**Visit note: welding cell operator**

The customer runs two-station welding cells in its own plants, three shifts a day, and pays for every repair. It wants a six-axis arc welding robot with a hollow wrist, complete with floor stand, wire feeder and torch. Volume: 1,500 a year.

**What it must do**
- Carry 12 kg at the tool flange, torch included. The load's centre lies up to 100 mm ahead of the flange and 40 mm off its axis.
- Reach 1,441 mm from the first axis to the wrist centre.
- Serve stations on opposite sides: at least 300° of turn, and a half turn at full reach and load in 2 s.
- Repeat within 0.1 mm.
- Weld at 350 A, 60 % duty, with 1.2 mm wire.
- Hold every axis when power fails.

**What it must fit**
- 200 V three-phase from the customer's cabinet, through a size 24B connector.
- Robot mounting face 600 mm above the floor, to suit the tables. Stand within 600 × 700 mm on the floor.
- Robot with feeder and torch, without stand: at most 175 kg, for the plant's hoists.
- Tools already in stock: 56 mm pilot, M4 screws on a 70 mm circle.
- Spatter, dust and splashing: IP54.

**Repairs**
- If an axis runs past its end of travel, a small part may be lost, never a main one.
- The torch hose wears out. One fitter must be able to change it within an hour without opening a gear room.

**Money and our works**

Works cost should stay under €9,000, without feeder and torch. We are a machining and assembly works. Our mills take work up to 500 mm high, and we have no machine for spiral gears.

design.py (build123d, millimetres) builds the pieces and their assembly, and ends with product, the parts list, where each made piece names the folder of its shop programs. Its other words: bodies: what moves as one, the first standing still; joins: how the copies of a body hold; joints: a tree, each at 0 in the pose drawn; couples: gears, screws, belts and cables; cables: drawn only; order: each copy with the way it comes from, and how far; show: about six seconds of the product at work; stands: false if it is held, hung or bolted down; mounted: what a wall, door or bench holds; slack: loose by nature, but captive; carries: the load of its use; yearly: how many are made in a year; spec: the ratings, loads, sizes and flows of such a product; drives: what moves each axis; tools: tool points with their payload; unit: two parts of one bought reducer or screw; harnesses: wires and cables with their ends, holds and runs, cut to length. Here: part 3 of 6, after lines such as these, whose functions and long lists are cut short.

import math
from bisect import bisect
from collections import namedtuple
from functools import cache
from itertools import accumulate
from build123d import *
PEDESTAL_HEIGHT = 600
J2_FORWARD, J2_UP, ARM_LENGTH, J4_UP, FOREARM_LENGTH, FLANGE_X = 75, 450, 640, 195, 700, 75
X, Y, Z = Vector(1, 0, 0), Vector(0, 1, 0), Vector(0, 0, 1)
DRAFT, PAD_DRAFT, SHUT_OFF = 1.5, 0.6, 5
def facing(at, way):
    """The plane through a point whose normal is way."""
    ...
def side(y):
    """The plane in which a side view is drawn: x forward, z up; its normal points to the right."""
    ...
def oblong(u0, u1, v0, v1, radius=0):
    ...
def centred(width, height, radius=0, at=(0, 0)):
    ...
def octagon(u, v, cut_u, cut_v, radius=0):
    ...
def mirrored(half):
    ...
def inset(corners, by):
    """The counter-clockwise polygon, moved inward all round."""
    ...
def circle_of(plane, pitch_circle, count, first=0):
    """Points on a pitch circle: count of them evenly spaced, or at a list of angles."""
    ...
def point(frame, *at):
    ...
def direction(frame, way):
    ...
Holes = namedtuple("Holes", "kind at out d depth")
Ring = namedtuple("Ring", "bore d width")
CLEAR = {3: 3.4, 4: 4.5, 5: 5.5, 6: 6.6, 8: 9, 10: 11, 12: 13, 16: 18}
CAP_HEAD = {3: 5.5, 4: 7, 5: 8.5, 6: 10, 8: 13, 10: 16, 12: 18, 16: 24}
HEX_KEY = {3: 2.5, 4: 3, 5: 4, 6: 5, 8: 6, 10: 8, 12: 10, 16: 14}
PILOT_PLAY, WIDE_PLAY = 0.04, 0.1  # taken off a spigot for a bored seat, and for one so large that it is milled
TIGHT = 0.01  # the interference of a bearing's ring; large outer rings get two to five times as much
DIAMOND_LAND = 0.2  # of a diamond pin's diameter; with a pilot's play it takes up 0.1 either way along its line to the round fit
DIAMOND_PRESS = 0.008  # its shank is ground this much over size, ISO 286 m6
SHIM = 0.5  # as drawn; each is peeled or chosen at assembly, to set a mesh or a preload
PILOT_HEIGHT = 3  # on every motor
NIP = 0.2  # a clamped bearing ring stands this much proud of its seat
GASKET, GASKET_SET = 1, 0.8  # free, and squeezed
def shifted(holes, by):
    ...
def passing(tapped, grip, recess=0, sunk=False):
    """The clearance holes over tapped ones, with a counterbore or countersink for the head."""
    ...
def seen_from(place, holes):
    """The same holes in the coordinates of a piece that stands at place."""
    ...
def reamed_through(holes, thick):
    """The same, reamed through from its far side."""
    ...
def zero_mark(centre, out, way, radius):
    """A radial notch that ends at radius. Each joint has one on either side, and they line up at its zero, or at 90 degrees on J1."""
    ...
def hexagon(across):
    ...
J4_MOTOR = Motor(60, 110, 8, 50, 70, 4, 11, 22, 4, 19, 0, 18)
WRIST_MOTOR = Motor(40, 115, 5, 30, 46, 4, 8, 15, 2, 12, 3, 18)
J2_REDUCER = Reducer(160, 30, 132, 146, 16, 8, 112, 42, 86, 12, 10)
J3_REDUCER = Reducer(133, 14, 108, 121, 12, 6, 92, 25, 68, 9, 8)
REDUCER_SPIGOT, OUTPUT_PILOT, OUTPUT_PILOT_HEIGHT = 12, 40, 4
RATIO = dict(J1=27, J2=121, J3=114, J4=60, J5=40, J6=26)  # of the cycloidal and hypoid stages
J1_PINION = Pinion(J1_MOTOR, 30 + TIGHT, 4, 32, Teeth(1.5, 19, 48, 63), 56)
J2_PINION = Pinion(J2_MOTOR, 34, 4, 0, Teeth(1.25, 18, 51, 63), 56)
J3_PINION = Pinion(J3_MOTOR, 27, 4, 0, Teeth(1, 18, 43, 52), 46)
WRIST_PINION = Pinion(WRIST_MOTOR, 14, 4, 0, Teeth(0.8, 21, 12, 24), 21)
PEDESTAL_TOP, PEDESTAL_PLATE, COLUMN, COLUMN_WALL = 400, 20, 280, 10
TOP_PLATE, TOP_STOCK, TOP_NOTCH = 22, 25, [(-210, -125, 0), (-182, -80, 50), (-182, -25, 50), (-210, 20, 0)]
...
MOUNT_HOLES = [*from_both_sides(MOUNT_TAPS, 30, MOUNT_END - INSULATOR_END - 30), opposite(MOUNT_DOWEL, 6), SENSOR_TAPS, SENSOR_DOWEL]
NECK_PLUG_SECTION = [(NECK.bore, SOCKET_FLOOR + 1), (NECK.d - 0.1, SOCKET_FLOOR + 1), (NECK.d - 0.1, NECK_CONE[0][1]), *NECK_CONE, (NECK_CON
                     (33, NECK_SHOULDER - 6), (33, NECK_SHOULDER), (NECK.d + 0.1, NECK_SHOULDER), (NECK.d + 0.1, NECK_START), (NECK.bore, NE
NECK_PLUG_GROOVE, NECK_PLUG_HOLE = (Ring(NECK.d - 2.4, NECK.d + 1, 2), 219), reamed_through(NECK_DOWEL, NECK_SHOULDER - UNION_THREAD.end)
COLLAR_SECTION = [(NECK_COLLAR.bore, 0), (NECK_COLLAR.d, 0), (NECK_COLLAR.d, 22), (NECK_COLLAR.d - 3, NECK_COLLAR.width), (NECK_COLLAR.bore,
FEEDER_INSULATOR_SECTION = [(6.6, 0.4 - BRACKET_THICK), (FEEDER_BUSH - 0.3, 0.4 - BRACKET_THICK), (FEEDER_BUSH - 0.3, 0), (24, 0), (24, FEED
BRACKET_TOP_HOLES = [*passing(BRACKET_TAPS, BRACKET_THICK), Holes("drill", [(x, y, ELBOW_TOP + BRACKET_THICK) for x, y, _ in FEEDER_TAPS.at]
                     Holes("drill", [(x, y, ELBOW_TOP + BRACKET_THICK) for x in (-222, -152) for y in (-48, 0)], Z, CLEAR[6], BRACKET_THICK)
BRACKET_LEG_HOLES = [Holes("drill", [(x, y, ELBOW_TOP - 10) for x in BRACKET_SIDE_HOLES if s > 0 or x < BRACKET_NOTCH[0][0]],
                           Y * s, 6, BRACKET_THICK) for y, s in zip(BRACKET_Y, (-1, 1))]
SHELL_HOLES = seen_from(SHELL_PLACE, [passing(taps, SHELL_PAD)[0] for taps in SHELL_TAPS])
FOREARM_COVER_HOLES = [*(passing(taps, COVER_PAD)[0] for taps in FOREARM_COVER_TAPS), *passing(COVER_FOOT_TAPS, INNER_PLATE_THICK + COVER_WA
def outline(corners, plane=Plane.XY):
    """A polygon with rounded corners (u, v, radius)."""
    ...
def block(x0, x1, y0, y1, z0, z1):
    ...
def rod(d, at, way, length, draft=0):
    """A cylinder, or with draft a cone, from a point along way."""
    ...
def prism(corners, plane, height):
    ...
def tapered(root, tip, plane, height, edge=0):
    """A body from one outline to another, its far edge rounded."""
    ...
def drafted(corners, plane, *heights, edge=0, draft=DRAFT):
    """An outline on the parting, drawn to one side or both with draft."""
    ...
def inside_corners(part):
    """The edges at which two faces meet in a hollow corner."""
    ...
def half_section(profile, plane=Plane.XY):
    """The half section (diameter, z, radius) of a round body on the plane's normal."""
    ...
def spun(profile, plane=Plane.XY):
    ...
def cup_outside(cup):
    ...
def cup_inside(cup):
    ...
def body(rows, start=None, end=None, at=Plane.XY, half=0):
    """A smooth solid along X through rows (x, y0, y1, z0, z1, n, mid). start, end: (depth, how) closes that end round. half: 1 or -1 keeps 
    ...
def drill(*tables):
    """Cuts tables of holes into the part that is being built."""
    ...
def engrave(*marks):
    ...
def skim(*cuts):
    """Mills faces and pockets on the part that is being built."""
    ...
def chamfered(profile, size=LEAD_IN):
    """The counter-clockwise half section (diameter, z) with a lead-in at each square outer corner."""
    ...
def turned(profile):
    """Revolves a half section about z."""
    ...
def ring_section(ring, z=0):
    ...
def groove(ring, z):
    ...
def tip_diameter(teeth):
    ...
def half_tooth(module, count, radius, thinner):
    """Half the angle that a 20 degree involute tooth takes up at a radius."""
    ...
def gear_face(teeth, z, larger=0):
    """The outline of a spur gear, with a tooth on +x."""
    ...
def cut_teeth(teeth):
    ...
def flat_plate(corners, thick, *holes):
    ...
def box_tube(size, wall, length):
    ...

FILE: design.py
# ---------------------------------------------------------------- pedestal
def make_floor_plate():
    with BuildPart() as plate:
        extrude(outline(FLOOR_PLATE), PEDESTAL_PLATE)
        extrude(outline(centred(DUCT_SIZE[0] - 10, DUCT_SIZE[1] - 10, 10, DUCT_AT)), PEDESTAL_PLATE, mode=Mode.SUBTRACT)
        drill(ANCHOR_HOLES, FLOOR_TOOLING, Holes("drill", [(0, 0, PEDESTAL_PLATE)], Z, PEDESTAL_VENT, PEDESTAL_PLATE))
    return plate.part


def make_column():
    return box_tube((COLUMN, COLUMN), COLUMN_WALL, COLUMN_TOP - PEDESTAL_PLATE)


def make_column_cap():
    with BuildPart() as cap:
        top = Plane.XY.offset(-TOP_PLATE)
        extrude(outline(COLUMN_CAP, top), -PEDESTAL_PLATE)
        extrude(outline(MOTOR_HATCH, top), -PEDESTAL_PLATE, mode=Mode.SUBTRACT)
        drill(COLUMN_CAP_TAPS)
    return cap.part


def make_cable_duct():
    return box_tube(DUCT_SIZE, DUCT_WALL, PEDESTAL_HEIGHT - PEDESTAL_PLATE + DUCT_TOP)


def pedestal_blank(thick):
    with BuildPart() as blank:
        underside = Plane.XY.offset(-TOP_PLATE)
        extrude(outline(centred(PEDESTAL_TOP, PEDESTAL_TOP, 8), underside), thick)
        for corners in (MOTOR_HATCH, TOP_NOTCH):
            extrude(outline(corners, underside), thick, mode=Mode.SUBTRACT)
    return blank.part


def make_pedestal_top():
    with BuildPart() as top:
        add(pedestal_blank(TOP_PLATE))
        drill(*PEDESTAL_HOLES, *PEDESTAL_SEATS, *TOP_TOOLING)
    return top.part


def make_duct_strap():
    with BuildPart() as strap:
        duct = centred(*DUCT_SIZE, 2 * DUCT_WALL)
        extrude(outline(inset(duct, -STRAP_THICK)), STRAP_WIDTH)
        extrude(outline(centred(12, 12, 1, (0, -DUCT_SIZE[1] / 2))), STRAP_WIDTH)
        extrude(outline(duct), STRAP_WIDTH, mode=Mode.SUBTRACT)
    return strap.part


# ---------------------------------------------------------------- base and J1
@cache
def base_outside():
    slope = math.tan(math.radians(DRAFT))
    with BuildPart() as casting:
        add(drafted(octagon(FOOT / 2, FOOT / 2, 6, 6, 4), BASE_PARTING, FOOT_HEIGHT + STOCK))
        add(drafted(BASE_BODY, BASE_PARTING, BASE_SHOULDER + STOCK))
        fillet(inside_corners(casting.part), 2.5)
        add(tapered(inset(BASE_BODY, (BASE_SHOULDER + STOCK) * slope), BASE_NECK, Plane.XY.offset(BASE_SHOULDER), BASE_TOP + STOCK - BASE_SHOULDER))
        add(drafted(STOP_BOSS, Plane.XY.offset(BASE_SHOULDER), BASE_TOP + STOCK - BASE_SHOULDER))
        gear_room = [(0, GEAR_FLOOR + STOCK), (J1_PILOT - 10, GEAR_FLOOR + STOCK, 4), (J1_PILOT - 2 * STOCK, BASE_TOP + STOCK), (0, BASE_TOP + STOCK)]
        revolve(half_section(gear_room), Axis.Z, mode=Mode.SUBTRACT)
    return casting.part


@cache
def base_core():
    ceiling = Plane.XY.offset(DECK_UNDER)
    with BuildPart() as core:
        add(drafted(BASE_ROOM, BASE_PARTING, HAUNCH + STOCK, -30))
        add(tapered(inset(BASE_ROOM, (HAUNCH + STOCK) * math.tan(math.radians(DRAFT))), BASE_CEILING, Plane.XY.offset(HAUNCH), DECK_UNDER - HAUNCH, 6))
        add(drafted(inset(CUP_OUTLINE, -3), ceiling, DECK_PAD - STOCK - DECK_UNDER), mode=Mode.SUBTRACT)
        add(drafted(STOP_PAD, ceiling, STOP_PAD_UNDER - DECK_UNDER), mode=Mode.SUBTRACT)
        add(rod(20, (*CABLE_POST, DECK_UNDER), -Z, DECK_UNDER - DECK_PAD + STOCK, 3), mode=Mode.SUBTRACT)
    return core.part


def make_base():
    with BuildPart() as base:
        add(base_outside())
        add(base_core(), mode=Mode.SUBTRACT)
        skim(*BASE_SKIMS)
        drill(*BASE_HOLES)
    return base.part


def make_front_plate():
    return flat_plate(PLATE_OUTLINE, PLATE_THICK, *seen_from(REAR.location, passing(REAR_TAPS, PLATE_THICK)))


def gasket(corners, window, *holes):
    with BuildPart() as sheet:
        extrude(outline(corners), GASKET)
        extrude(outline(window), GASKET, mode=Mode.SUBTRACT)
        drill(*holes)
    return sheet.part


def make_plate_gasket():
    return gasket(PLATE_OUTLINE, BASE_WINDOW, *seen_from(REAR.location, passing(REAR_TAPS, GASKET)))


def make_battery_gasket():
    return gasket(HOLDER_OUTLINE, BATTERY_WINDOW, *seen_from(BATTERY_FACE.location, passing(BATTERY_TAPS, GASKET)))


def weld_key(play=0):
    width, reach = WELD_KEY
    return oblong(0, reach + play, -(width + play) / 2, (width + play) / 2, 0.5)


def make_connector_plate():
    with BuildPart() as plate:
        add(make_front_plate())
        extrude(outline(centred(*MAIN_CUTOUT, 3, MAIN_SOCKET)), PLATE_THICK, mode=Mode.SUBTRACT)
        drill(SOCKET_TAPS, EARTH_TAP, PANEL_POST_TAP, OPTION_TAPS, STANDOFF_HOLES, *(Holes("drill", [(x, z, PLATE_THICK)], Z, d + PORT_PLAY, PLATE_THICK) for x, z, d in (GAS_PORT, WELD_PORT, CONTROL_PORT, AIR_PORT)))
        extrude(outline(weld_key(0.2), Plane((*WELD_PORT[:2], 0))), PLATE_THICK, mode=Mode.SUBTRACT)
    return plate.part


def make_encoder_board():
    return flat_plate(centred(*BOARD_SIZE), BOARD_THICK, Holes("drill", [(u, v, BOARD_THICK) for u, v in BOARD_HOLES], Z, 3.2, BOARD_THICK))


def eared_cover(cup, place, taps):
    """A moulded cover with a rim and screw ears."""
    up, spots = math.copysign(1, cup.height), seen_from(place, [taps])[0].at
    with BuildPart() as cover:
        add([cup_outside(cup), prism(inset(cup.root, -RIM), Plane.XY, up * EAR), *(rod(14, p, Z * up, EAR, 3) for p in spots)])
        add([cup_inside(cup), *(rod(CLEAR[taps.d], p, Z * up, EAR) for p in spots)], mode=Mode.SUBTRACT)
    return cover.part


def make_battery_cover():
    return eared_cover(BATTERY_COVER, BATTERY_FACE.location, BATTERY_TAPS)


def make_j1_cup():
    with BuildPart() as cup:
        extrude(outline(CUP_OUTLINE, Plane.XY.offset(J1_MOTOR_FACE)), DECK_PAD - J1_MOTOR_FACE)
        add(rod(CUP_SPIGOT - PILOT_PLAY, (0, J1_OFFSET, DECK_PAD), Z, CUP_TOP - DECK_PAD))
        add(spun(ring_section(CUP_GROOVE), facing((0, J1_OFFSET, DECK_PAD), -Z)), mode=Mode.SUBTRACT)
        drill(*CUP_HOLES)
    return cup.part


def key_top(motor):
    """How far a DIN 6885 key stands from the axis of a motor's shaft."""
    return motor.shaft / 2 + 0.4 * motor.key


def keyway_relief(motor):
    """The groove at the floor of a pinion's bore, into which the keyway and its chips run out."""
    width = min(motor.key + 1, 4)
    return Ring(motor.shaft - 1, math.ceil(2 * math.hypot(key_top(motor) + 0.4, motor.key / 2)), width), motor.shaft_length - width

def pinion_section(pinion):
    motor, teeth = pinion.motor, pinion.teeth
    tip, neck, hub_end = tip_diameter(teeth), teeth.module * (teeth.count - 3), pinion.collar + 2 if pinion.collar else motor.shaft_length + 4
    collar = [(pinion.hub, pinion.collar), (pinion.hub + 3.6, pinion.collar), (pinion.hub + 3.6, hub_end)] if pinion.collar else [(pinion.hub, hub_end)]
    waist = [*collar, (neck, hub_end), (neck, teeth.start)] if teeth.start > hub_end else [(pinion.hub, teeth.start)]
    hole, recess = CLEAR[motor.end_screw], CAP_HEAD[motor.end_screw] + 0.5
    return [(motor.shaft, pinion.start), (pinion.hub, pinion.start), *waist, (tip, teeth.start), (tip, teeth.end),
            (recess, teeth.end), (recess, pinion.head), (hole, pinion.head), (hole, motor.shaft_length), (motor.shaft, motor.shaft_length)]


@cache
def motor_pinion(pinion):
    motor = pinion.motor
    with BuildPart() as wheel:
        turned(pinion_section(pinion))
        groove(*keyway_relief(motor))
        cut_teeth(pinion.teeth)
        add(block(0, key_top(motor) + 0.2, -motor.key / 2, motor.key / 2, 0, motor.shaft_length - 1), mode=Mode.SUBTRACT)
    return wheel.part


def make_j1_pinion():
    return motor_pinion(J1_PINION)


def make_j2_pinion():
    return motor_pinion(J2_PINION)


def make_j3_pinion():
    return motor_pinion(J3_PINION)


def make_wrist_pinion():
    return motor_pinion(WRIST_PINION)


def round_piece(profile, *holes, grooves=(), marks=()):
    with BuildPart() as piece:
        turned(profile)
        for ring, z in grooves:
            groove(ring, z)
        drill(*holes)
        engrave(*marks)
    return piece.part


def make_j1_gear():
    with BuildPart() as gear:
        turned(J1_GEAR_SECTION)
        cut_teeth(J1_TEETH)
        drill(*J1_GEAR_HOLES)
    return gear.part


def make_cable_tube():
    with BuildPart() as tube:
        turned(TUBE_SECTION)
        groove(*TUBE_GROOVE)
        drill(*TUBE_HOLES)
    return tube.part


def make_stop_post():
    return round_piece(STOP_POST_SECTION)


# ---------------------------------------------------------------- turret and lower arm
@cache
def turret_casting():
    deck, (right, left) = Plane.XY.offset(TURRET_DECK), WALL_Y
    with BuildPart() as casting:
        extrude(outline(WALL_OUTLINE, side(0)), 100)
        extrude(outline([(right, TURRET_DECK), (left, TURRET_DECK), (left - 4.2, 560), (right + 4.2, 560)], Plane.YZ), 200, both=True, mode=Mode.INTERSECT)
        add(rod(TURRET_DISC, deck.origin, -Z, TURRET_DECK - TURRET_FOOT + STOCK, DRAFT))
        add([drafted(J1_LUG, deck, J1_TOOTH_FOOT - TURRET_DECK), drafted(FRONT_LUG_RIB, deck, FRONT_LUG_FOOT - TURRET_DECK)])
        add([prism(lug, side(right + 5), 50) & drafted(oblong(-100, 200, LUG_Y, 0), deck, 50) for lug in (J2_REAR_LUG, J2_FRONT_LUG)])
        add([drafted(rib, deck, top - TURRET_DECK, edge=1) for rib, top in WALL_RIBS])
    return casting.part


def make_turret():
    with BuildPart() as turret:
        add(turret_casting())
        skim(*TURRET_SKIMS)
        drill(*TURRET_HOLES)
        engrave(TURRET_MARK)
    return turret.part


def make_j2_stopper():
    with BuildPart() as stopper:
        turned(J2_STOPPER_SECTION)
        groove(*STOPPER_RELIEF)
        skim(STOPPER_HEX)
    return stopper.part


def make_j2_striker():
    return round_piece(J2_STRIKER_SECTION)


def shell_moulding():
    with BuildPart() as shell:
        add(cup_outside(SHELL))
        add([cup_inside(SHELL), *(block(*opening) for opening in SHELL_OPENINGS), rod(5, (*SHELL_VENT, SHELL.height), Z, SHELL.wall, -DRAFT)], mode=Mode.SUBTRACT)
        add([drafted(pad, Plane.XY, -13, draft=PAD_DRAFT) for pad in SHELL_PADS])
    return shell.part


def make_shoulder_shell():
    with BuildPart() as shell:
        add(shell_moulding())
        drill(*SHELL_HOLES)
    return shell.part


def arm_wells():
    """The screw wells at both ends; they run on as the core's prints."""
    return [rod(well + 8, point(place, 0, 0, reducer.face + flange + STOCK), -Y, 100, DRAFT) for reducer, place, flange, well in ARM_ENDS]


@cache
def arm_core():
    return body(ARM_ROOM, at=ARM_PLANE).fuse(*arm_wells()).cut(rod(J2_STRIKER_BOSS, J2_STRIKER_HOLE.at[0], -Y, 90, DRAFT))


@cache
def arm_outside():
    with BuildPart() as arm:
        add(body(ARM_ROWS, (ARM_HUBS[0], "z"), (ARM_HUBS[1], "z"), ARM_PLANE))
        pads = [(reducer.d - 2, point(place, 0, 0, reducer.face)) for reducer, place, _, _ in ARM_ENDS]
        pads += [(J2_STRIKER_BOSS, Vector(J2_STRIKER_HOLE.at[0])), *((20, Vector(p)) for p in ARM_BOSS_TAPS.at)]
        add([rod(d, (p.X, ARM_PARTING + 1, p.Z), Y, p.Y + STOCK - ARM_PARTING - 1, 2) for d, p in pads], clean=False)
        for place in ARM_BARS:
            add(drafted(oblong(-13, 38, -13, 13, 10), Plane(place).offset(-50), 50 + STOCK), clean=False)
    recesses = [rod(HUB_RECESS.d, point(place, 0, 0, reducer.face - STOCK), -Y, STOCK + HUB_RECESS.width, 3) for reducer, place, _, _ in ARM_ENDS]
    stop_pads = [rod(48, (p.X, ARM_PARTING + 1, p.Z), Y, p.Y + STOCK - 0.5 - ARM_PARTING - 1, DRAFT)
                 for p in circle_of(Plane(ARM_J3).offset(J3_REDUCER.face), J3_STOP_CIRCLE - 12, [J3_STOPPER_ANGLE + s * STOP_PIN_SPREAD / 2 for s in (-1, 1)])]
    return arm.part.solid().fillet(3, inside_corners(arm.part)).fuse(*stop_pads).cut(*recesses)


@cache
def arm_casting():
    return arm_outside() - arm_core()


def make_lower_arm():
    with BuildPart() as arm:
        add(arm_casting(), clean=False)
        skim(*ARM_SKIMS)
        drill(*ARM_HOLES, ARM_TOOLING)
        engrave(*ARM_MARKS)
    return arm.part


def make_j3_stopper():
    half, cradles = J3_STOPPER_NOSE / 2, circle_of(Plane.XY, J3_STOP_CIRCLE, [-J3_STOPPER_REACH, J3_STOPPER_REACH])
    with BuildPart() as stopper:
        with BuildSketch() as plan:
            SlotArc(Edge.make_three_point_arc(J3_STOPPER_EYES[0], X * (J3_STOP_CIRCLE / 2), J3_STOPPER_EYES[1]), J3_STOPPER_NOSE)
            add([outline(oblong(0, (cradle - eye).length, -half, half), Plane(eye, cradle - eye, Z)) for eye, cradle in zip(J3_STOPPER_EYES, cradles)])
            with Locations(*J3_STOPPER_EYES):
                Circle(J3_STOPPER_EYE.d / 2)
            with Locations(*cradles):
                Circle(J3_STRIKER / 2, mode=Mode.SUBTRACT)
            fillet(plan.vertices(), 1)
        extrude(amount=J3_STOPPER_EYE.width)
        drill(*J3_STOPPER_HOLES)
    return stopper.part


def make_cable_bar():
    with BuildPart() as bar:
        extrude(outline(CABLE_BAR), BAR_THICK)
        for s in (-1, 1):
            extrude(outline(centred(16, 10, 2, (BAR_TIE, 13 * s))), BAR_THICK, mode=Mode.SUBTRACT)
        drill(*passing(bar_taps(Pos()), BAR_THICK))
    return bar.part


# ---------------------------------------------------------------- elbow and J4
@cache
def elbow_outside():
    face = Plane(J4_FACE).offset(STOCK)
    foot = [(265, 0, 205), (265, 0, 106), (248, 0, 96), (142, 0, 96), (125, 0, 106), (125, 0, 205), (142, 0, 220), (248, 0, 220)]
    rim = [face.from_local_coords(c[:2]) for c in octagon(66, 66, 18, 18)]
    with BuildPart() as housing:
        revolve(half_section(BARREL, Plane(J4_LINE)), Axis((0, 0, J4_UP), X))
        add(drafted(oblong(BARREL_REAR - 4.5, BARREL_FRONT + 4.5, 50, 340), side(0), 110, -110), mode=Mode.INTERSECT)
        add(drafted(ELBOW_OUTLINE, side(0), STOCK - CASE_Y, -ELBOW_LEFT - STOCK, edge=5))
        add(Solid.make_loft([Wire.make_polygon(foot), Wire.make_polygon(rim)], True))
        add(tapered([(-46, -65, 4), (46, -65, 4), (60, -50, 4), (62, 0, 4), (-64, 0, 4), (-64, -47, 4)],
                    [(-58, -60, 4), (8, -60, 4), (63, -38, 4), (64.5, 0, 4), (-68, 0, 4), (-68, -50, 4)], face, -J4_MOTOR_RUN))
        add(drafted(inset(CABLE_ROOM, -1), side(CASE_Y - STOCK), CASE_Y - STOCK, edge=4), mode=Mode.SUBTRACT)
    return housing.part


def elbow_cores():
    boss = rod(J3_STRIKER_BOSS, J3_STRIKER_HOLE.at[0], Y, J3_STRIKER_HOLE.depth + 10, DRAFT)
    return [spun(BARREL_CORE, Plane(J4_LINE)), drafted(MOTOR_WELL, side(0), -J3_MOTOR_Y - STOCK, -45, edge=3).cut(boss).fuse(spun(HUB_CORE, side(0)))]


@cache
def elbow_casting():
    return elbow_outside() - elbow_cores()


def make_elbow_housing():
    with BuildPart() as housing:
        add(elbow_casting())
        skim(*ELBOW_SKIMS)
        drill(*ELBOW_HOLES)
    return housing.part


def make_j3_motor_cover():
    return eared_cover(J3_COVER, J3_COVER_PLACE, J3_COVER_TAPS)


def j4_cover_wells(d, floor):
    return [rod(d, p + Z * floor, Z, J4_COVER.height, -DRAFT) for p in seen_from(J4_FACE, [J4_COVER_TAPS])[0].at]


def j4_cover_outside():
    return cup_outside(J4_COVER).cut(*j4_cover_wells(SCREW_WELL, EAR))


def make_j4_motor_cover():
    with BuildPart() as cover:
        add([j4_cover_outside(), prism(inset(J4_COVER.root, -RIM), Plane.XY, EAR)])
        add(cup_inside(J4_COVER).cut(*j4_cover_wells(SCREW_WELL + 2 * J4_COVER.wall, 0)), mode=Mode.SUBTRACT)
        extrude(outline(J4_COVER_NOTCH, side(0)), -100, mode=Mode.SUBTRACT)
        drill(*seen_from(J4_FACE, passing(J4_COVER_TAPS, EAR)))
    return cover.part


def make_elbow_side_plate():
    return flat_plate(SIDE_PLATE, PLATE, *seen_from(side(CASE_Y).location, passing(SIDE_TAPS, PLATE)))


def make_entry_plate():
    return flat_plate(ENTRY_PLATE, PLATE, *seen_from(ENTRY_FACE, passing(ENTRY_TAPS, PLATE)), Holes("drill", [(0, 0, PLATE)], Z, GROMMET.d, PLATE))


def make_service_plate():
    return flat_plate(SERVICE_PLATE, PLATE, *seen_from(SERVICE_FACE, passing(SERVICE_TAPS, PLATE)))


def make_j4_shaft():
    return round_piece(J4_SHAFT_SECTION, *J4_SHAFT_HOLES, grooves=J4_SHAFT_GROOVES)


def make_j4_ring_nut():
    return round_piece(J4_NUT_SECTION, J4_NUT_HOLES)


def make_j4_rear_cover():
    with BuildPart() as cover:
        turned(REAR_COVER_SECTION)
        groove(*REAR_COVER_GROOVE)
        drill(*REAR_COVER_HOLES)
    return cover.part


def make_j4_thrust_ring():
    return lathed(*ring_section(THRUST_RING))


def make_j4_seal_ring():
    return round_piece(SEAL_RING_SECTION, *SEAL_RING_HOLES, marks=[SEAL_RING_MARK])


# ---------------------------------------------------------------- forearm
def forearm_half(rows, half, wall=0, past=0):
    return body([(x, wall - h, h - wall, y0, y1 - wall, FOREARM_FULLNESS, SEAM_Y - half * past) for x, h, y0, y1 in rows], at=FOREARM_PLANE, half=half)


@cache
def forearm_core():
    with BuildPart() as room:
        add(forearm_half(FOREARM_ROOM, -1, past=1))
        add(drafted(oblong(ROOT_FLANGE + 4, END_FLANGE - 2, -80, 80), side(SEAM_Y + 2), 100), mode=Mode.INTERSECT, clean=False)
        add(block(ROOT_FLANGE, END_FLANGE, RIM_UNDER, 0, -60, 60) - drafted(CAST_OPENING, side(SEAM_Y), 12, -32), mode=Mode.SUBTRACT, clean=False)
        add([drafted(pad, side(-112), -112 - GEARBOX_SEAT - 2) for pad in GEARBOX_PADS], mode=Mode.SUBTRACT, clean=False)
        add([rod(14, (x, SEAM_Y, z), -Y, 90) for taps in FLANK_TAPS for x, _, z in taps.at], mode=Mode.SUBTRACT, clean=False)
    return room.part


@cache
def forearm_outside():
    seam = side(SEAM_Y)
    with BuildPart() as flange:
        extrude(outline([(SEAM_Y, -52.5, 0), (-15, -52, 20), (46, -34, 42), (46, 34, 42), (-15, 52, 20), (SEAM_Y, 52.5, 0)], Plane.YZ.offset(270)), 40)
        add(drafted(oblong(FOREARM_ROOT - 4, ROOT_FLANGE + 3.5, -80, 80), seam, -90), mode=Mode.INTERSECT)
    with BuildPart() as casting:
        add(forearm_half(FOREARM_SHAPE, -1))
        add(drafted(oblong(FOREARM_ROOT - 4, FOREARM_END + 4, -80, 80), seam.offset(-1), 100), mode=Mode.INTERSECT, clean=False)
        add([flange.part, *(drafted(centred(24, 12.5, 2, (LUG_X, s * 46.3)), seam, -16) for s in (1, -1))], clean=False)
    return casting.part


def forearm_casting():
    return forearm_outside().solid().cut(forearm_core())


def make_forearm():
    with BuildPart() as forearm:
        add(forearm_casting(), clean=False)
        skim(*FOREARM_SKIMS)
        drill(*FOREARM_HOLES)
        engrave(FOREARM_MARK)
    return forearm.part


def forearm_cover_pads():
    middles = [shifted(taps, COVER_PAD / 2 + 0.13)[0] for taps in FOREARM_COVER_TAPS]
    return [drafted(centred(14, COVER_PAD - 0.14, 0, (p.X, p.Z)), side(SEAM_Y), -27, draft=PAD_DRAFT).cut(*forearm_cover_trims()) for p in middles]


def forearm_cover_trims():
    return [prism(COVER_SCOOP, Plane.XY.offset(-70), 140), prism([(260, -40), (FOREARM_ROOT - 1, -40), (FOREARM_ROOT + 1, 70), (260, 70)], Plane.XY.offset(-70), 140)]


@cache
def forearm_cover_hollow():
    with BuildPart() as hollow:
        add(forearm_half(FOREARM_SHAPE, 1, COVER_WALL, 1))
        add([drafted(foot, side(COVER_SOLE), -25, draft=-SHUT_OFF) for foot in COVER_FEET], mode=Mode.SUBTRACT, clean=False)
    return hollow.part


def cover_heel(y):
    """A point of the leaning rear face of the feet, along which the mould's halves shut."""
    return COVER_HEEL - (y - COVER_SOLE) * math.tan(math.radians(SHUT_OFF)), y


def cover_foot_room():
    with BuildPart() as room:
        add(drafted(COVER_FOOT_ROOM, side(COVER_SOLE + COVER_WALL), -85, draft=-PAD_DRAFT))
        fillet(room.edges().group_by(Axis.Y)[0], COVER_FOOT_FILLET)
        extrude(outline([cover_heel(70), (LUG_X, 70), (LUG_X, RIM_UNDER), cover_heel(RIM_UNDER)]), 70, both=True, mode=Mode.SUBTRACT)
    return room.part


def forearm_cover_moulding():
    with BuildPart() as cover:
        add(forearm_half(FOREARM_SHAPE, 1))
        add(forearm_cover_trims(), mode=Mode.SUBTRACT, clean=False)
        add(forearm_cover_hollow(), mode=Mode.SUBTRACT, clean=False)
        add(cover_foot_room(), mode=Mode.SUBTRACT, clean=False)
        add(forearm_cover_pads(), clean=False)
    return cover.part


def make_forearm_cover():
    with BuildPart() as cover:
        add(forearm_cover_moulding(), clean=False)
        drill(*FOREARM_COVER_HOLES)
    return cover.part

def make_forearm_plate():
    holes = [*(passing(taps, INNER_PLATE_THICK)[0] for taps in (*INNER_PLATE_TAPS, COVER_FOOT_TAPS)), passing(GEARBOX_GREASE_TAPS, INNER_PLATE_THICK)[0]._replace(d=10)]
    with BuildPart() as plate:
        extrude(outline(INNER_PLATE), INNER_PLATE_THICK)
        for slot in (*INNER_PLATE_NOTCHES, FOREARM_CABLE_HOLE):
            extrude(outline(slot), INNER_PLATE_THICK, mode=Mode.SUBTRACT)
        drill(*seen_from(INNER_PLATE_PLACE, holes), CLIP_TAP)
    return plate.part


def make_wrist_motor_plate():
    with BuildPart() as plate:
        extrude(outline(GEARBOX_OUTLINE, Plane.YZ.offset(MOTOR_X)), GEARBOX_X - MOTOR_X)
        drill(*MOTOR_PLATE_HOLES)
    return plate.part


def make_wrist_gearbox():
    with BuildPart() as gearbox:
        extrude(outline(GEARBOX_OUTLINE, Plane.YZ.offset(GEARBOX_X)), GEARBOX_FRONT - GEARBOX_X)
        extrude(outline(GEARBOX_FOOT, Plane.YZ.offset(GEARBOX_FRONT)), GEARBOX_FOOT_END - GEARBOX_FRONT)
        drill(*GEARBOX_HOLES)
    return gearbox.part


@cache
def make_spur_wheel():
    with BuildPart() as wheel:
        turned(WHEEL_SECTION)
        cut_teeth(WHEEL_TEETH)
    return wheel.part


def make_drive_shaft():
    return round_piece(ring_section(DRIVE_SHAFT, DRIVE_SHAFT_START))


def make_bearing_spacer():
    return round_piece(ring_section(BEARING_SPACER))


def make_inner_spacer():
    return round_piece(ring_section(INNER_SPACER))


def make_cross_spacer():
    return round_piece(ring_section(CROSS_SPACER))


# ---------------------------------------------------------------- wrist
@cache
def wrist_housing_casting():
    with BuildPart() as casting:
        add(drafted(WRIST_OUTLINE, side(-WRIST_PARTING), WRIST_OUTER - WRIST_PARTING, WRIST_INNER - STOCK - WRIST_PARTING, edge=5))
        add([rod(64, (0, -WRIST_PARTING, 0), Y, 30, -3), rod(64, (0, -WRIST_PARTING, 0), -Y, 30, -25)], mode=Mode.SUBTRACT)
        add(drafted(WRIST_POCKET, side(STOCK - WRIST_INNER), STOCK + WRIST_POCKET_DEPTH, edge=3, draft=10), mode=Mode.SUBTRACT)
        for _, z, _ in (WRIST_OUTLINE[0], WRIST_OUTLINE[-1]):
            up = math.copysign(1, z)
            root, tip = ([(-WRIST_OUTER - 1, z + up), (size + 1 - WRIST_OUTER, z + up), (-WRIST_OUTER - 1, z - up * (size + 1))] for size in (WRIST_FACET, 2))
            add(tapered(root, tip, Plane.YZ.offset(WRIST_REAR - STOCK), WRIST_FACET_RUN), mode=Mode.SUBTRACT)
    return casting.part


def make_wrist_housing():
    with BuildPart() as housing:
        add(wrist_housing_casting())
        skim(*WRIST_HOUSING_SKIMS)
        drill(*WRIST_HOUSING_HOLES)
        engrave(HOUSING_MARK)
    return housing.part


def make_j5_stop_post():
    return round_piece(J5_POST_SECTION, J5_POST_TAP)


@cache
def wrist_head_casting():
    inner, hub, front = HEAD_INSIDE - STOCK, J5_HUB_FACE + STOCK, HEAD_FRONT + STOCK
    with BuildPart() as casting:
        add(rod(HEAD_CHEEK, (0, -inner, 0), -Y, 40))
        add(rod(HEAD_BARREL, (inner, 0, 0), X, 40))
        add(drafted(oblong(0, front + 10, -hub - 10, -inner, 6), Plane.XY, 38, -38, edge=4))
        add(drafted([(-70, -hub, 0), (front, -hub, 12), (front, 70, 0), (inner, 70, 0), (inner, -inner, 0), (-70, -inner, 0)], Plane.XY, 60, -60), mode=Mode.INTERSECT)
    return casting.part


def make_wrist_head():
    with BuildPart() as head:
        add(wrist_head_casting())
        skim(*HEAD_SKIMS)
        drill(*HEAD_HOLES)
    return head.part


def liner_side(wall):
    """One side of the liner's half section, from its tip over the bell to the rim: wall 0 is the outside, BELL_WALL the cable's side."""
    d, crest, seat = LINER_SLEEVE - 2 * wall, HEAD_INSIDE - BELL_RADIUS - wall, HEAD_INSIDE - BELL_FLANGE.width * wall / BELL_WALL
    return [(d - 0.9, LINER_END), (d, crest, BELL_RADIUS - BELL_WALL + wall), (70 + 2 * wall, crest, 3 + wall), (72 + 2 * wall, seat, 2.3 - wall), (BELL_FLANGE.d, seat)]


def make_wrist_liner():
    with BuildPart() as liner:
        revolve(half_section(liner_side(0) + liner_side(BELL_WALL)[::-1]), Axis.Z)
        add(drafted(oblong(0.3 - HEAD_INSIDE, 60, -60, 60), Plane.XY.offset(HEAD_INSIDE), 1, -20).fuse(rod(LINER_SLEEVE + 1, (0, 0, HEAD_INSIDE), Z, 60)), mode=Mode.INTERSECT)
        drill(*seen_from(ON_X, passing(LINER_TAPS, BELL_FLANGE.width)))
    return liner.part


def make_wrist_cover():
    with BuildPart() as cover:
        turned(LID_SECTION)
        groove(*LID_GROOVE)
        drill(*LID_HOLES)
    return cover.part


def make_bearing_cap():
    return round_piece(CAP_SECTION, *CAP_HOLES, marks=[CAP_MARK])


def make_j5_bearing_cap():
    return round_piece(J5_CAP_SECTION, *J5_CAP_HOLES)


def make_j5_hub():
    return round_piece(J5_HUB_SECTION, HUB_TAPS, J5_GEAR_TAPS, J5_GEAR_DOWELS, marks=[HUB_MARK])


def make_j5_gear_shim():
    with BuildPart() as shim:
        with BuildSketch(Plane.XY.offset(J5_GEAR_BACK)):
            Circle(J5_SEAL.bore / 2)
            Circle(J5_GEAR_PILOT / 2 + 0.5, mode=Mode.SUBTRACT)
        extrude(amount=SHIM)
        drill(*passing(J5_GEAR_TAPS, NIP + SHIM), *passing(J5_GEAR_DOWELS, NIP + SHIM))
    return shim.part


def make_j6_bearing_ring():
    return round_piece(BEARING_RING_SECTION, *BEARING_RING_HOLES)


def make_tool_flange():
    with BuildPart() as flange:
        turned(FLANGE_SECTION)
        groove(*J6_RELIEF)
        skim(FLANGE_FLATS)
        drill(FLANGE_TAPS, FLANGE_DOWEL)
        engrave(FLANGE_MARK)
    return flange.part


def make_j6_ring_nut():
    return round_piece(J6_NUT_SECTION, *J6_NUT_HOLES)


MITRE_CONE = MITRE_MODULE * MITRE_TEETH / math.sqrt(2)
MITRE_TOE = 1 - MITRE_FACE / MITRE_CONE


def mitre_plane(share):
    """The section of a tooth at a share of the way from apex to heel: x along the pitch circle, y toward the tip."""
    return Plane(Vector(1, 0, 1).normalized() * (share * MITRE_CONE), -Y, (1, 0, 1))


def mitre_point(share, height):
    p = mitre_plane(share).from_local_coords((0, share * height))
    return 2 * p.X, p.Z


@cache
def mitre_gap():
    """One tooth gap at the heel, from the spur gear of the back cone."""
    count, flank = MITRE_TEETH * math.sqrt(2), []
    for height in (-MITRE_ADDENDUM, 0, MITRE_ADDENDUM + 0.6):
        angle = math.pi / count - half_tooth(MITRE_MODULE, count, MITRE_CONE + height, MITRE_BACKLASH)
        flank.append(((MITRE_CONE + height) * math.sin(angle), (MITRE_CONE + height) * math.cos(angle) - MITRE_CONE))
    arc = Edge.make_three_point_arc(*flank)
    foot = (arc.arc_center.X - math.sqrt(arc.radius ** 2 - (arc.arc_center.Y + MITRE_DEDENDUM) ** 2), -MITRE_DEDENDUM)
    right = [foot, *flank[1:]]
    left = [(-u, v) for u, v in right[::-1]]
    gap = Face(Wire([Edge.make_three_point_arc(*right), Edge.make_line(right[2], left[0]), Edge.make_three_point_arc(*left), Edge.make_line(left[2], foot)]))
    return gap.fillet_2d(MITRE_ROOT_RADIUS, gap.vertices().sort_by(Axis.Y)[:2]).outer_wire()


def cut_mitre_teeth():
    gap = Solid.make_loft([mitre_plane(share) * mitre_gap().transform_geometry(Matrix([[share, 0, 0, 0], [0, share, 0, 0], [0, 0, share, 0]])) for share in (0.8, 1.05)], True)
    add([gap.rotate(Axis.Z, 360 * k / MITRE_TEETH) for k in range(MITRE_TEETH)], mode=Mode.SUBTRACT)


def mitre_rim():
    return [mitre_point(MITRE_TOE, -4), mitre_point(MITRE_TOE, MITRE_ADDENDUM), mitre_point(1, MITRE_ADDENDUM), (MITRE_HUB, MITRE_MODULE * MITRE_TEETH - MITRE_HUB / 2)]


def mitre_pinion_section():
    rim, shoulder = mitre_rim(), CROSS_BEARINGS_AT[0] - SHIM
    return [(0, rim[0][1]), *rim, (MITRE_HUB, 43), (CROSS_SHOULDER, 43), (CROSS_SHOULDER, shoulder), (CROSS_JOURNAL, shoulder), (CROSS_JOURNAL, CROSS_SHAFT_END), (0, CROSS_SHAFT_END)]


def mitre_ring_section():
    rim = mitre_rim()
    return [(MITRE_BORE, rim[0][1]), *rim, (MITRE_HUB, J6_THREAD.start), (MITRE_BORE, J6_THREAD.start)]


def make_mitre_pinion():
    with BuildPart() as gear:
        turned(mitre_pinion_section())
        cut_mitre_teeth()
        skim(CROSS_FLATS)
        drill(CROSS_SHAFT_TAP)
    return gear.part


def make_mitre_ring():
    with BuildPart() as gear:
        turned(mitre_ring_section())
        cut_mitre_teeth()
        skim(MITRE_SOCKET)
    return gear.part


# ---------------------------------------------------------------- feeder bracket and torch
def make_feeder_bracket():
    (x0, x1), (y0, y1), t = BRACKET_X, BRACKET_Y, BRACKET_THICK
    top = ELBOW_TOP + t
    low = top - BRACKET_LEG
    with BuildPart() as bracket:
        channel = [(y0, low), (y0 + t, low), (y0 + t, ELBOW_TOP, t), (y1 - t, ELBOW_TOP, t), (y1 - t, low), (y1, low), (y1, top, 2 * t), (y0, top, 2 * t)]
        extrude(outline(channel, Plane.YZ.offset(x0)), x1 - x0)
        extrude(outline(BRACKET_NOTCH, side(y0 + t)), t, mode=Mode.SUBTRACT)
        extrude(outline(BRACKET_SLOT, Plane.XY.offset(ELBOW_TOP)), t, mode=Mode.SUBTRACT)
        drill(*BRACKET_TOP_HOLES, *BRACKET_LEG_HOLES)
    return bracket.part


def make_guide_tube():
    return lathed(*ring_section(GUIDE_TUBE))


def make_guide_stay():
    return flat_plate(GUIDE_STAY, STAY_THICK, Holes("drill", [(0, 0, 0)], -Z, GUIDE_TUBE.d, STAY_THICK), STAY_POST_TAP)


def make_feeder_insulator():
    return round_piece(FEEDER_INSULATOR_SECTION)


def make_torch_insulator():
    return round_piece(INSULATOR_SECTION, *INSULATOR_HOLES)


def make_torch_mount():
    with BuildPart() as mount:
        turned(MOUNT_SECTION)
        for ring, z in MOUNT_GROOVES:
            groove(ring, z)
        skim(MOUNT_RECESS)
        drill(*MOUNT_HOLES)
    return mount.part


def make_neck_collar():
    return round_piece(COLLAR_SECTION)


def along_neck(tube, start, beyond=0):
    with BuildPart() as bent:
        with BuildLine(Plane.XZ) as path:
            straight = Line((start, 0), (NECK_START + NECK_STRAIGHT, 0))
            JernArc(straight @ 1, (1, 0), NECK_RADIUS, -NECK_BEND)
            Line(*((p.X, p.Z) for p in (point(NECK_END, 0, 0, z) for z in (-NECK_TAIL, beyond))))
        with BuildSketch(Plane.YZ.offset(start)):
            Circle(tube.d / 2)
            Circle(tube.bore / 2, mode=Mode.SUBTRACT)
        sweep(path=path.line)
    return bent.part


def make_torch_neck():
    with BuildPart() as neck:
        add(along_neck(NECK, NECK_START))
        add(rod(NECK_THREAD, NECK_END.position, -direction(NECK_END, Z), NECK_THREAD_DEPTH), mode=Mode.SUBTRACT)
    return neck.part


def make_neck_jacket():
    return along_neck(NECK_JACKET, JACKET_START, -JACKET_SHORT)


def make_neck_plug():
    return round_piece(NECK_PLUG_SECTION, NECK_PLUG_HOLE, grooves=[NECK_PLUG_GROOVE])


# ---------------------------------------------------------------- bought: fasteners, bearings, seals
# A bearing is its two rings, without balls or rollers
@cache
def lathed(*profile):
    with BuildPart() as piece:
        revolve(half_section(profile), Axis.Z)
    return piece.part


def socket_screw(d, length, head, key):
    with BuildPart() as screw:
        tip = min(0.12 * d, 0.6)
        revolve(half_section([(0, -length), (d - 2 * tip, -length), (d, tip - length), *head, (0, head[-1][1])]), Axis.Z)
        extrude(outline(hexagon(key), Plane.XY.offset(head[-1][1])), -0.6 * key, mode=Mode.SUBTRACT)
    return screw.part


@cache
def make_cap_screw(d, length):
    return socket_screw(d, length, [(d, 0), (CAP_HEAD[d], 0), (CAP_HEAD[d], 0.9 * d), (CAP_HEAD[d] - 0.17 * d, d)], HEX_KEY[d])


@cache
def make_button_screw(d, length):
    return socket_screw(d, length, [(d, 0), (1.9 * d, 0), (1.9 * d, 0.08 * d), (1.72 * d, 0.22 * d), (0.8 * d, 0.55 * d)], 0.625 * d)


@cache
def make_sunk_screw(d, length):
    return socket_screw(d, length, [(d, -0.62 * d), (2.24 * d, 0)], 0.625 * d)


@cache
def make_set_screw(d, length):
    return socket_screw(d, length, [(d, 0)], d / 2)


def make_dowel(d, length):
    return lathed(*chamfered([(0, 0), (d, 0), (d, length), (0, length)], 0.3))


def make_diamond_pin(holes, length):
    """Its round shank is pressed into the hole. Its head is relieved along x, and bears on two lands."""
    d, shank, head = holes.d, holes.depth, holes.d - PILOT_PLAY
    land, waist = DIAMOND_LAND * d / 2, 0.4 * d
    with BuildPart() as pin:
        extrude(outline(mirrored([(waist, land, 0), (land, d / 2, 0), (-land, d / 2, 0), (-waist, land, 0)]), Plane.XY.offset(shank)), length - shank)
        revolve(half_section(chamfered(ring_section(Ring(0, head, length)))), Axis.Z, mode=Mode.INTERSECT)
        add(make_dowel(d + DIAMOND_PRESS, shank))
    return pin.part


def make_ring(bore, d, width):
    return lathed(*chamfered(ring_section(Ring(bore, d, width)), 0.4))


def make_o_ring(bore, cord):
    with BuildPart() as ring:
        Torus((bore + cord) / 2, cord / 2)
    return ring.part


def make_wave_spring(room, thick):
    """Three waves, drawn 0.2 higher than their room."""
    rise, turns = (room.width + 0.2 - thick) / 2, [k * math.pi / 12 for k in range(24)]
    rims = [Edge.make_spline([Vector(d / 2 * math.cos(t), d / 2 * math.sin(t), rise * (1 - math.cos(3 * t))) for t in turns], periodic=True) for d in room[:2]]
    with BuildPart() as spring:
        add(Solid.extrude(Face.make_surface_from_curves(*rims), Z * thick))
    return spring.part


def make_lip_seal(seal):
    bore, d, width = seal
    lip = (d - bore) / 4
    return lathed((bore + lip, 0), (d, 0), (d, width), (d - lip, width), (d - lip, 0.3 * width), (bore + 1.8 * lip, 0.3 * width), (bore + lip, 0.9 * width), (bore, 0.9 * width), (bore, 0.7 * width))


def make_inner_ring(bearing, share=0.32):
    return make_ring(bearing.bore, bearing.bore + share * (bearing.d - bearing.bore), bearing.width)


def make_outer_ring(bearing, share=0.32):
    return make_ring(bearing.bore + share * (bearing.d - bearing.bore) + 0.1, bearing.d, bearing.width)


def deep_groove_ring(bearing, inner):
    """A ring of a bearing whose outer ring floats. The balls that keep it are drawn as a bead on it, which runs in the inner ring's track"""
    section = (bearing.d - bearing.bore) / 2
    with BuildPart() as ring:
        add(make_inner_ring(bearing) if inner else make_outer_ring(bearing))
        with Locations((0, 0, bearing.width / 2)):
            Torus(bearing.bore / 2 + section / 2, 0.3 * section + 0.05 * inner, mode=Mode.SUBTRACT if inner else Mode.ADD)
    return ring.part


@cache
def make_grease_nipple():
    with BuildPart() as nipple:
        revolve(half_section([(0, -5), (6, -5), (6, 3), (4.5, 4), (4.5, 5.5), (6.5, 7), (4, 9), (0, 9)]), Axis.Z)
        extrude(outline(hexagon(7)), 3)
    return nipple.part


def post_tap(length):
    return Holes("tap", [(0, 0, length)], Z, 6, 14)


def make_spacer_post(length, stud=12):
    with BuildPart() as post:
        extrude(outline(hexagon(13)), length)
        add(rod(6, (0, 0, 0), -Z, stud))
        drill(post_tap(length))
    return post.part


def make_eye_bolt():
    with BuildPart() as eye:
        revolve(half_section([(0, -13), (8, -13), (8, 0), (20, 0), (20, 3), (12, 7), (0, 7)]), Axis.Z)
        with Locations(Pos(0, 0, 19) * Rot(90, 0, 0)):
            Torus(14, 4)
    return eye.part


# ---------------------------------------------------------------- bought: servo motors, drawn with the shaft along +z from the flange face
# Each is ordered with the lip seal in its flange that keeps the gear room's grease from the brake; it is not drawn
STATOR_END, BRAKE_END = 0.62, 0.82  # shares of a motor's length


def motor_section(motor):
    half = motor.square / 2
    cut = 2 * half - math.sqrt(2) * (motor.circle / 2 - CAP_HEAD[motor.screw] / 2 - 1.5)
    return octagon(half, half, cut, cut, 2)


def motor_sockets(motor):
    """Mouth and way out of the power socket and of the encoder socket."""
    x, y = motor.square / 2 + motor.socket / 2 + 0.5, 8 if motor is WRIST_MOTOR else motor.socket / 2 + 1.5
    return [(Vector(x, s * y, -64), -Z) if motor is WRIST_MOTOR else (Vector(x, s * y, 13 - BRAKE_END * motor.length), Z) for s in (1, -1)]


def add_sockets(motor):
    (mouth, out), _ = motor_sockets(motor)
    plane = Plane((mouth.X, 0, mouth.Z), X, out)
    extrude(outline(centred(motor.socket, 4 * mouth.Y - 1, 1.5), plane), -13)
    extrude(outline(oblong(-motor.socket / 2 - 2, 0, -motor.square / 8, motor.square / 8), plane), -13)


def shaft_tap(motor):
    return Holes("tap", [(0, 0, motor.shaft_length)], Z, motor.end_screw, 3 * motor.end_screw)


def motor_groove(motor):
    return Ring(motor.pilot + 2, motor.pilot + 6.2, 1.2)

@cache
def make_stator(motor):
    half, end = motor.square / 2, STATOR_END * motor.length
    with BuildPart() as stator:
        extrude(outline(octagon(half, half, 0.14 * half, 0.14 * half, 1)), -motor.flange)
        extrude(outline(motor_section(motor)), -end)
        turned([(0, -1), (motor.pilot - PILOT_PLAY, -1), (motor.pilot - PILOT_PLAY, PILOT_HEIGHT), (0, PILOT_HEIGHT)])
        if motor is WRIST_MOTOR:
            add_sockets(motor)
        groove(motor_groove(motor), -motor_groove(motor).width)
        add([rod(half + 1, (0, 0, -motor.flange - 4), -Z, end), rod(motor.shaft + 0.1, (0, 0, 5), -Z, 30)], mode=Mode.SUBTRACT)
        drill(*passing(motor_taps(motor, Pos()), motor.flange))
    return stator.part


@cache
def make_brake(motor):
    with BuildPart() as brake:
        extrude(outline(motor_section(motor), Plane.XY.offset(-STATOR_END * motor.length)), (STATOR_END - BRAKE_END) * motor.length)
        if motor is not WRIST_MOTOR:
            add_sockets(motor)
        add(rod(motor.shaft + 0.1, (0, 0, 0), -Z, motor.length), mode=Mode.SUBTRACT)
    return brake.part


@cache
def make_encoder(motor):
    with BuildPart() as encoder:
        corners = [(u, v, 5) for u, v, _ in inset(motor_section(motor), 1)]
        add(drafted(corners, Plane.XY.offset(-BRAKE_END * motor.length), (BRAKE_END - 1) * motor.length, edge=3))
        add(rod(motor.square / 2 + 2, (0, 0, 0), -Z, motor.length - 5), mode=Mode.SUBTRACT)
    return encoder.part


@cache
def make_rotor(motor):
    d, core, rear, disc = motor.shaft, motor.square / 2, 2 - STATOR_END * motor.length, -BRAKE_END * motor.length - 0.1
    with BuildPart() as rotor:
        turned([(0, disc - 4), (core, disc - 4), (core, disc), (d, disc), (d, rear), (core, rear), (core, -motor.flange - 4.1), (d, -motor.flange - 4.1), (d, motor.shaft_length), (0, motor.shaft_length)])
        add(block(0, key_top(motor), -motor.key / 2, motor.key / 2, 5, motor.key_end))
        if motor.end_screw:
            drill(shaft_tap(motor))
    return rotor.part


# ---------------------------------------------------------------- bought: reducers and hypoid sets
# A reducer is its case, input and output, without cranks, discs and pins
def spigot_groove(pilot):
    """For an O-ring of 2 mm cord."""
    return Ring(pilot - 3.2, pilot + 1, 2.65)


def grease_taps(d, z, angles):
    return [Holes("tap", [Vector(0, 0, z) + way * (d / 2)], way, 6, 7) for way in (X.rotate(Axis.Z, a) for a in angles)]


J1_GREASE_TAPS = grease_taps(J1_CASE, BASE_TOP + 12, (60, 120))
J2_GREASE_TAPS = grease_taps(J2_REDUCER.d, 15, (247.5, 45))
J3_GREASE_TAPS = grease_taps(J3_REDUCER.d, 7, (210, 270))
J1_CASE_PAD, J1_CASE_PAD_ANGLE = Ring(J1_CASE - 8, J1_CASE + 6, J1_CASE_TOP - BASE_TOP - 3), 56  # under the zero mark


def make_j1_case():
    with BuildPart() as case:
        bore, pilot, step = J1_OUTPUT + 0.1, J1_PILOT - WIDE_PLAY, BASE_TOP + 24
        turned([(bore, BASE_TOP - 8), (pilot, BASE_TOP - 8), (pilot, BASE_TOP), (J1_CASE, BASE_TOP), (J1_CASE, step), (J1_CASE - 4, step), (J1_CASE - 4, J1_CASE_TOP),
                (bore, J1_CASE_TOP), (bore, 276.05), (bore + 12, 276.05), (bore + 12, 249.95), (bore, 249.95)])
        revolve(half_section(ring_section(J1_CASE_PAD, BASE_TOP + 3), Plane.XY.rotated((0, 0, 180 - J1_CASE_PAD_ANGLE / 2))), Axis.Z, J1_CASE_PAD_ANGLE)
        groove(spigot_groove(J1_PILOT), BASE_TOP - 6)
        drill(*passing(J1_CASE_TAPS, 36, 11), *J1_GREASE_TAPS)
        engrave(J1_CASE_MARK)
    return case.part


def make_j1_output():
    d, bore = J1_OUTPUT - PILOT_PLAY, J1_SLEEVE + 0.1
    return round_piece([(bore, 235), (d, 235), (d, 250), (d + 12, 250), (d + 12, 276), (d, 276), (d, J1_FACE), (bore, J1_FACE), (bore, 270.05), (bore + 8, 270.05), (bore + 8, 249.95), (bore, 249.95)],
                       J1_OUTPUT_TAPS, TUBE_TAPS, J1_DOWEL)


def make_j1_input():
    d, bore = J1_SLEEVE - PILOT_PLAY, TUBE.d + 3
    return round_piece([(bore, J1_SLEEVE_FOOT), (d, J1_SLEEVE_FOOT), (d, 250), (d + 8, 250), (d + 8, 270), (d, 270), (d, 286), (bore, 286)], J1_GEAR_TAPS)


def make_reducer_case(reducer, grease):
    bore, pilot, nose, race = reducer.output + 0.1, reducer.pilot - WIDE_PLAY, reducer.pilot - 3, reducer.face - 12
    with BuildPart() as case:
        turned([(bore, -REDUCER_SPIGOT), (pilot, -REDUCER_SPIGOT), (pilot, 0), (reducer.d, 0), (reducer.d, reducer.flange), (nose, reducer.flange), (nose, reducer.face - 2),
                (bore, reducer.face - 2), (bore, race + 0.05), (bore + 8, race + 0.05), (bore + 8, -0.05), (bore, -0.05)])
        groove(spigot_groove(reducer.pilot), -8)
        drill(*passing(case_taps(reducer, Pos()), reducer.flange), *grease)
        engrave(zero_mark((0, 0, reducer.flange), Z, X, reducer.d / 2))
    return case.part


def make_reducer_output(reducer):
    d, face, race, pilot = reducer.output, reducer.face, reducer.face - 12, OUTPUT_PILOT - PILOT_PLAY
    return round_piece([(38, -10), (d, -10), (d, 0), (d + 8, 0), (d + 8, race), (d, race), (d, face), (pilot, face), (pilot, face + OUTPUT_PILOT_HEIGHT), (0, face + OUTPUT_PILOT_HEIGHT),
                        (0, face - 3), (38, face - 3), (38, face - 5.95), (44.1, face - 5.95), (44.1, face - 17.05), (38, face - 17.05)], output_taps(reducer), output_dowel(reducer))


def make_reducer_input(reducer, pinion):
    with BuildPart() as sleeve:
        add(rod(44, (0, 0, reducer.face - 17), Z, 11))
        extrude(gear_face(pinion.teeth, 0, 0.08), reducer.face, dir=Z, mode=Mode.SUBTRACT)
    return sleeve.part


def hypoid_gaps(inner, outer, z, count, depth):
    """Cuts the slanted tooth gaps into the face of a hypoid ring gear."""
    middle, width = (inner + outer) / 4, 0.3 * math.pi * inner / count
    gap = prism([(-width, 0.2), (-0.3 * width, -depth), (0.3 * width, -depth), (width, 0.2)], Plane.YZ.offset(-0.45 * (outer - inner)), 0.9 * (outer - inner))
    add([Rot(0, 0, 360 * k / count) * Pos(middle, 0, z) * Rot(0, 0, 28) * gap for k in range(count)], mode=Mode.SUBTRACT)


def make_j4_ring_gear():
    face = J4_PINION_X - 9
    with BuildPart() as gear:
        turned([(J4_SHOULDER, J4_GEAR_BACK), (132, J4_GEAR_BACK), (132, face), (104, face), (104, face - 3), (J4_SHOULDER, face - 3)])
        hypoid_gaps(104, 132, face, RATIO["J4"], 2.5)
        drill(J4_GEAR_TAPS)
    return gear.part


def make_j4_pinion():
    motor, hub, bore = J4_MOTOR, J4_PINION_BEARING.bore + TIGHT, J4_MOTOR.shaft - TIGHT
    with BuildPart() as pinion:
        start, thread, end = PILOT_HEIGHT + 0.5, J4_PINION_NUT.bore, J4_PINION_FRONT + J4_PINION_NUT.width
        turned([(bore, start), (hub + 6, start), (hub + 6, J4_PINION_SHOULDER), (hub, J4_PINION_SHOULDER), (hub, J4_PINION_FRONT - 1), (thread, J4_PINION_FRONT - NIP), (thread, end),
                (14, 29), (14, 32), (17.6, 33), (15, 50), (0, 50), (0, J4_PINION_FLOOR), (bore, J4_PINION_FLOOR)])
        add(block(0, key_top(motor) + 0.2, -motor.key / 2, motor.key / 2, 0, motor.key_end + 1), mode=Mode.SUBTRACT)
    return pinion.part


def make_circlip(size):
    with BuildPart() as circlip:
        add(make_ring(*size))
        add(block(0, size.d, -1.5, 1.5, 0, size.width), mode=Mode.SUBTRACT)
    return circlip.part


def make_j5_ring_gear():
    back, web, face = J5_GEAR_BACK, J5_GEAR_BACK + J5_GEAR_WEB, -SHAFT_Y - 7
    with BuildPart() as gear:
        turned([(J5_GEAR_PILOT, back + SHIM), (J5_SEAL.bore, back + SHIM), (J5_SEAL.bore, back + 3.5), (92, back + 3.5), (92, face), (70, face), (68, web), (J5_GEAR_PILOT, web)])
        hypoid_gaps(70, 92, face, RATIO["J5"], 2.2)
        drill(*passing(J5_GEAR_TAPS, NIP + J5_GEAR_WEB, sunk=True), reamed_through(J5_GEAR_DOWELS, NIP + J5_GEAR_WEB))
    return gear.part


def make_j6_ring_gear():
    face, back, end, bore, step = -SHAFT_Y - 7, J5_HUB_END + SHIM, CROSS_SHAFT_END + 0.5, CROSS_JOURNAL - 2 * TIGHT, CROSS_PILOT_END + 0.5
    with BuildPart() as gear:
        revolve(half_section([(bore, back), (CROSS_SHOULDER, back), (CROSS_SHOULDER, 73.5), (66, 73.5), (66, face), (48, face), (48, 77), (22, 77), (22, end), (0, end), (0, step), (bore, step)]), Axis.Z)
        hypoid_gaps(48, 66, face, RATIO["J6"], 2)
        extrude(outline(hexagon(CROSS_HEX - 2 * TIGHT), Plane.XY.offset(step)), end - step, mode=Mode.SUBTRACT)
    return gear.part


def make_hypoid_pinion(tip):
    """tip: its distance from the wrist centre."""
    journal, collar, end = PINION_BEARING.bore + TIGHT, PINION_BEARINGS_AT[0] + PINION_BEARING.width, FOREARM_LENGTH - tip
    tail, thread = COUPLING_X + COUPLING_LENGTH - COUPLING_HUB, PINION_THREAD
    return round_piece([(0, tail), (PINION_TAIL, tail), (PINION_TAIL, thread.start), (thread.d, thread.start), (thread.d, thread.end), (journal, thread.end + 1), (journal, collar),
                        (INNER_SPACER.d, collar), (INNER_SPACER.d, collar + 2), (13, collar + 5), (13, end - 14), (13.6, end - 13), (11.5, end), (0, end)])
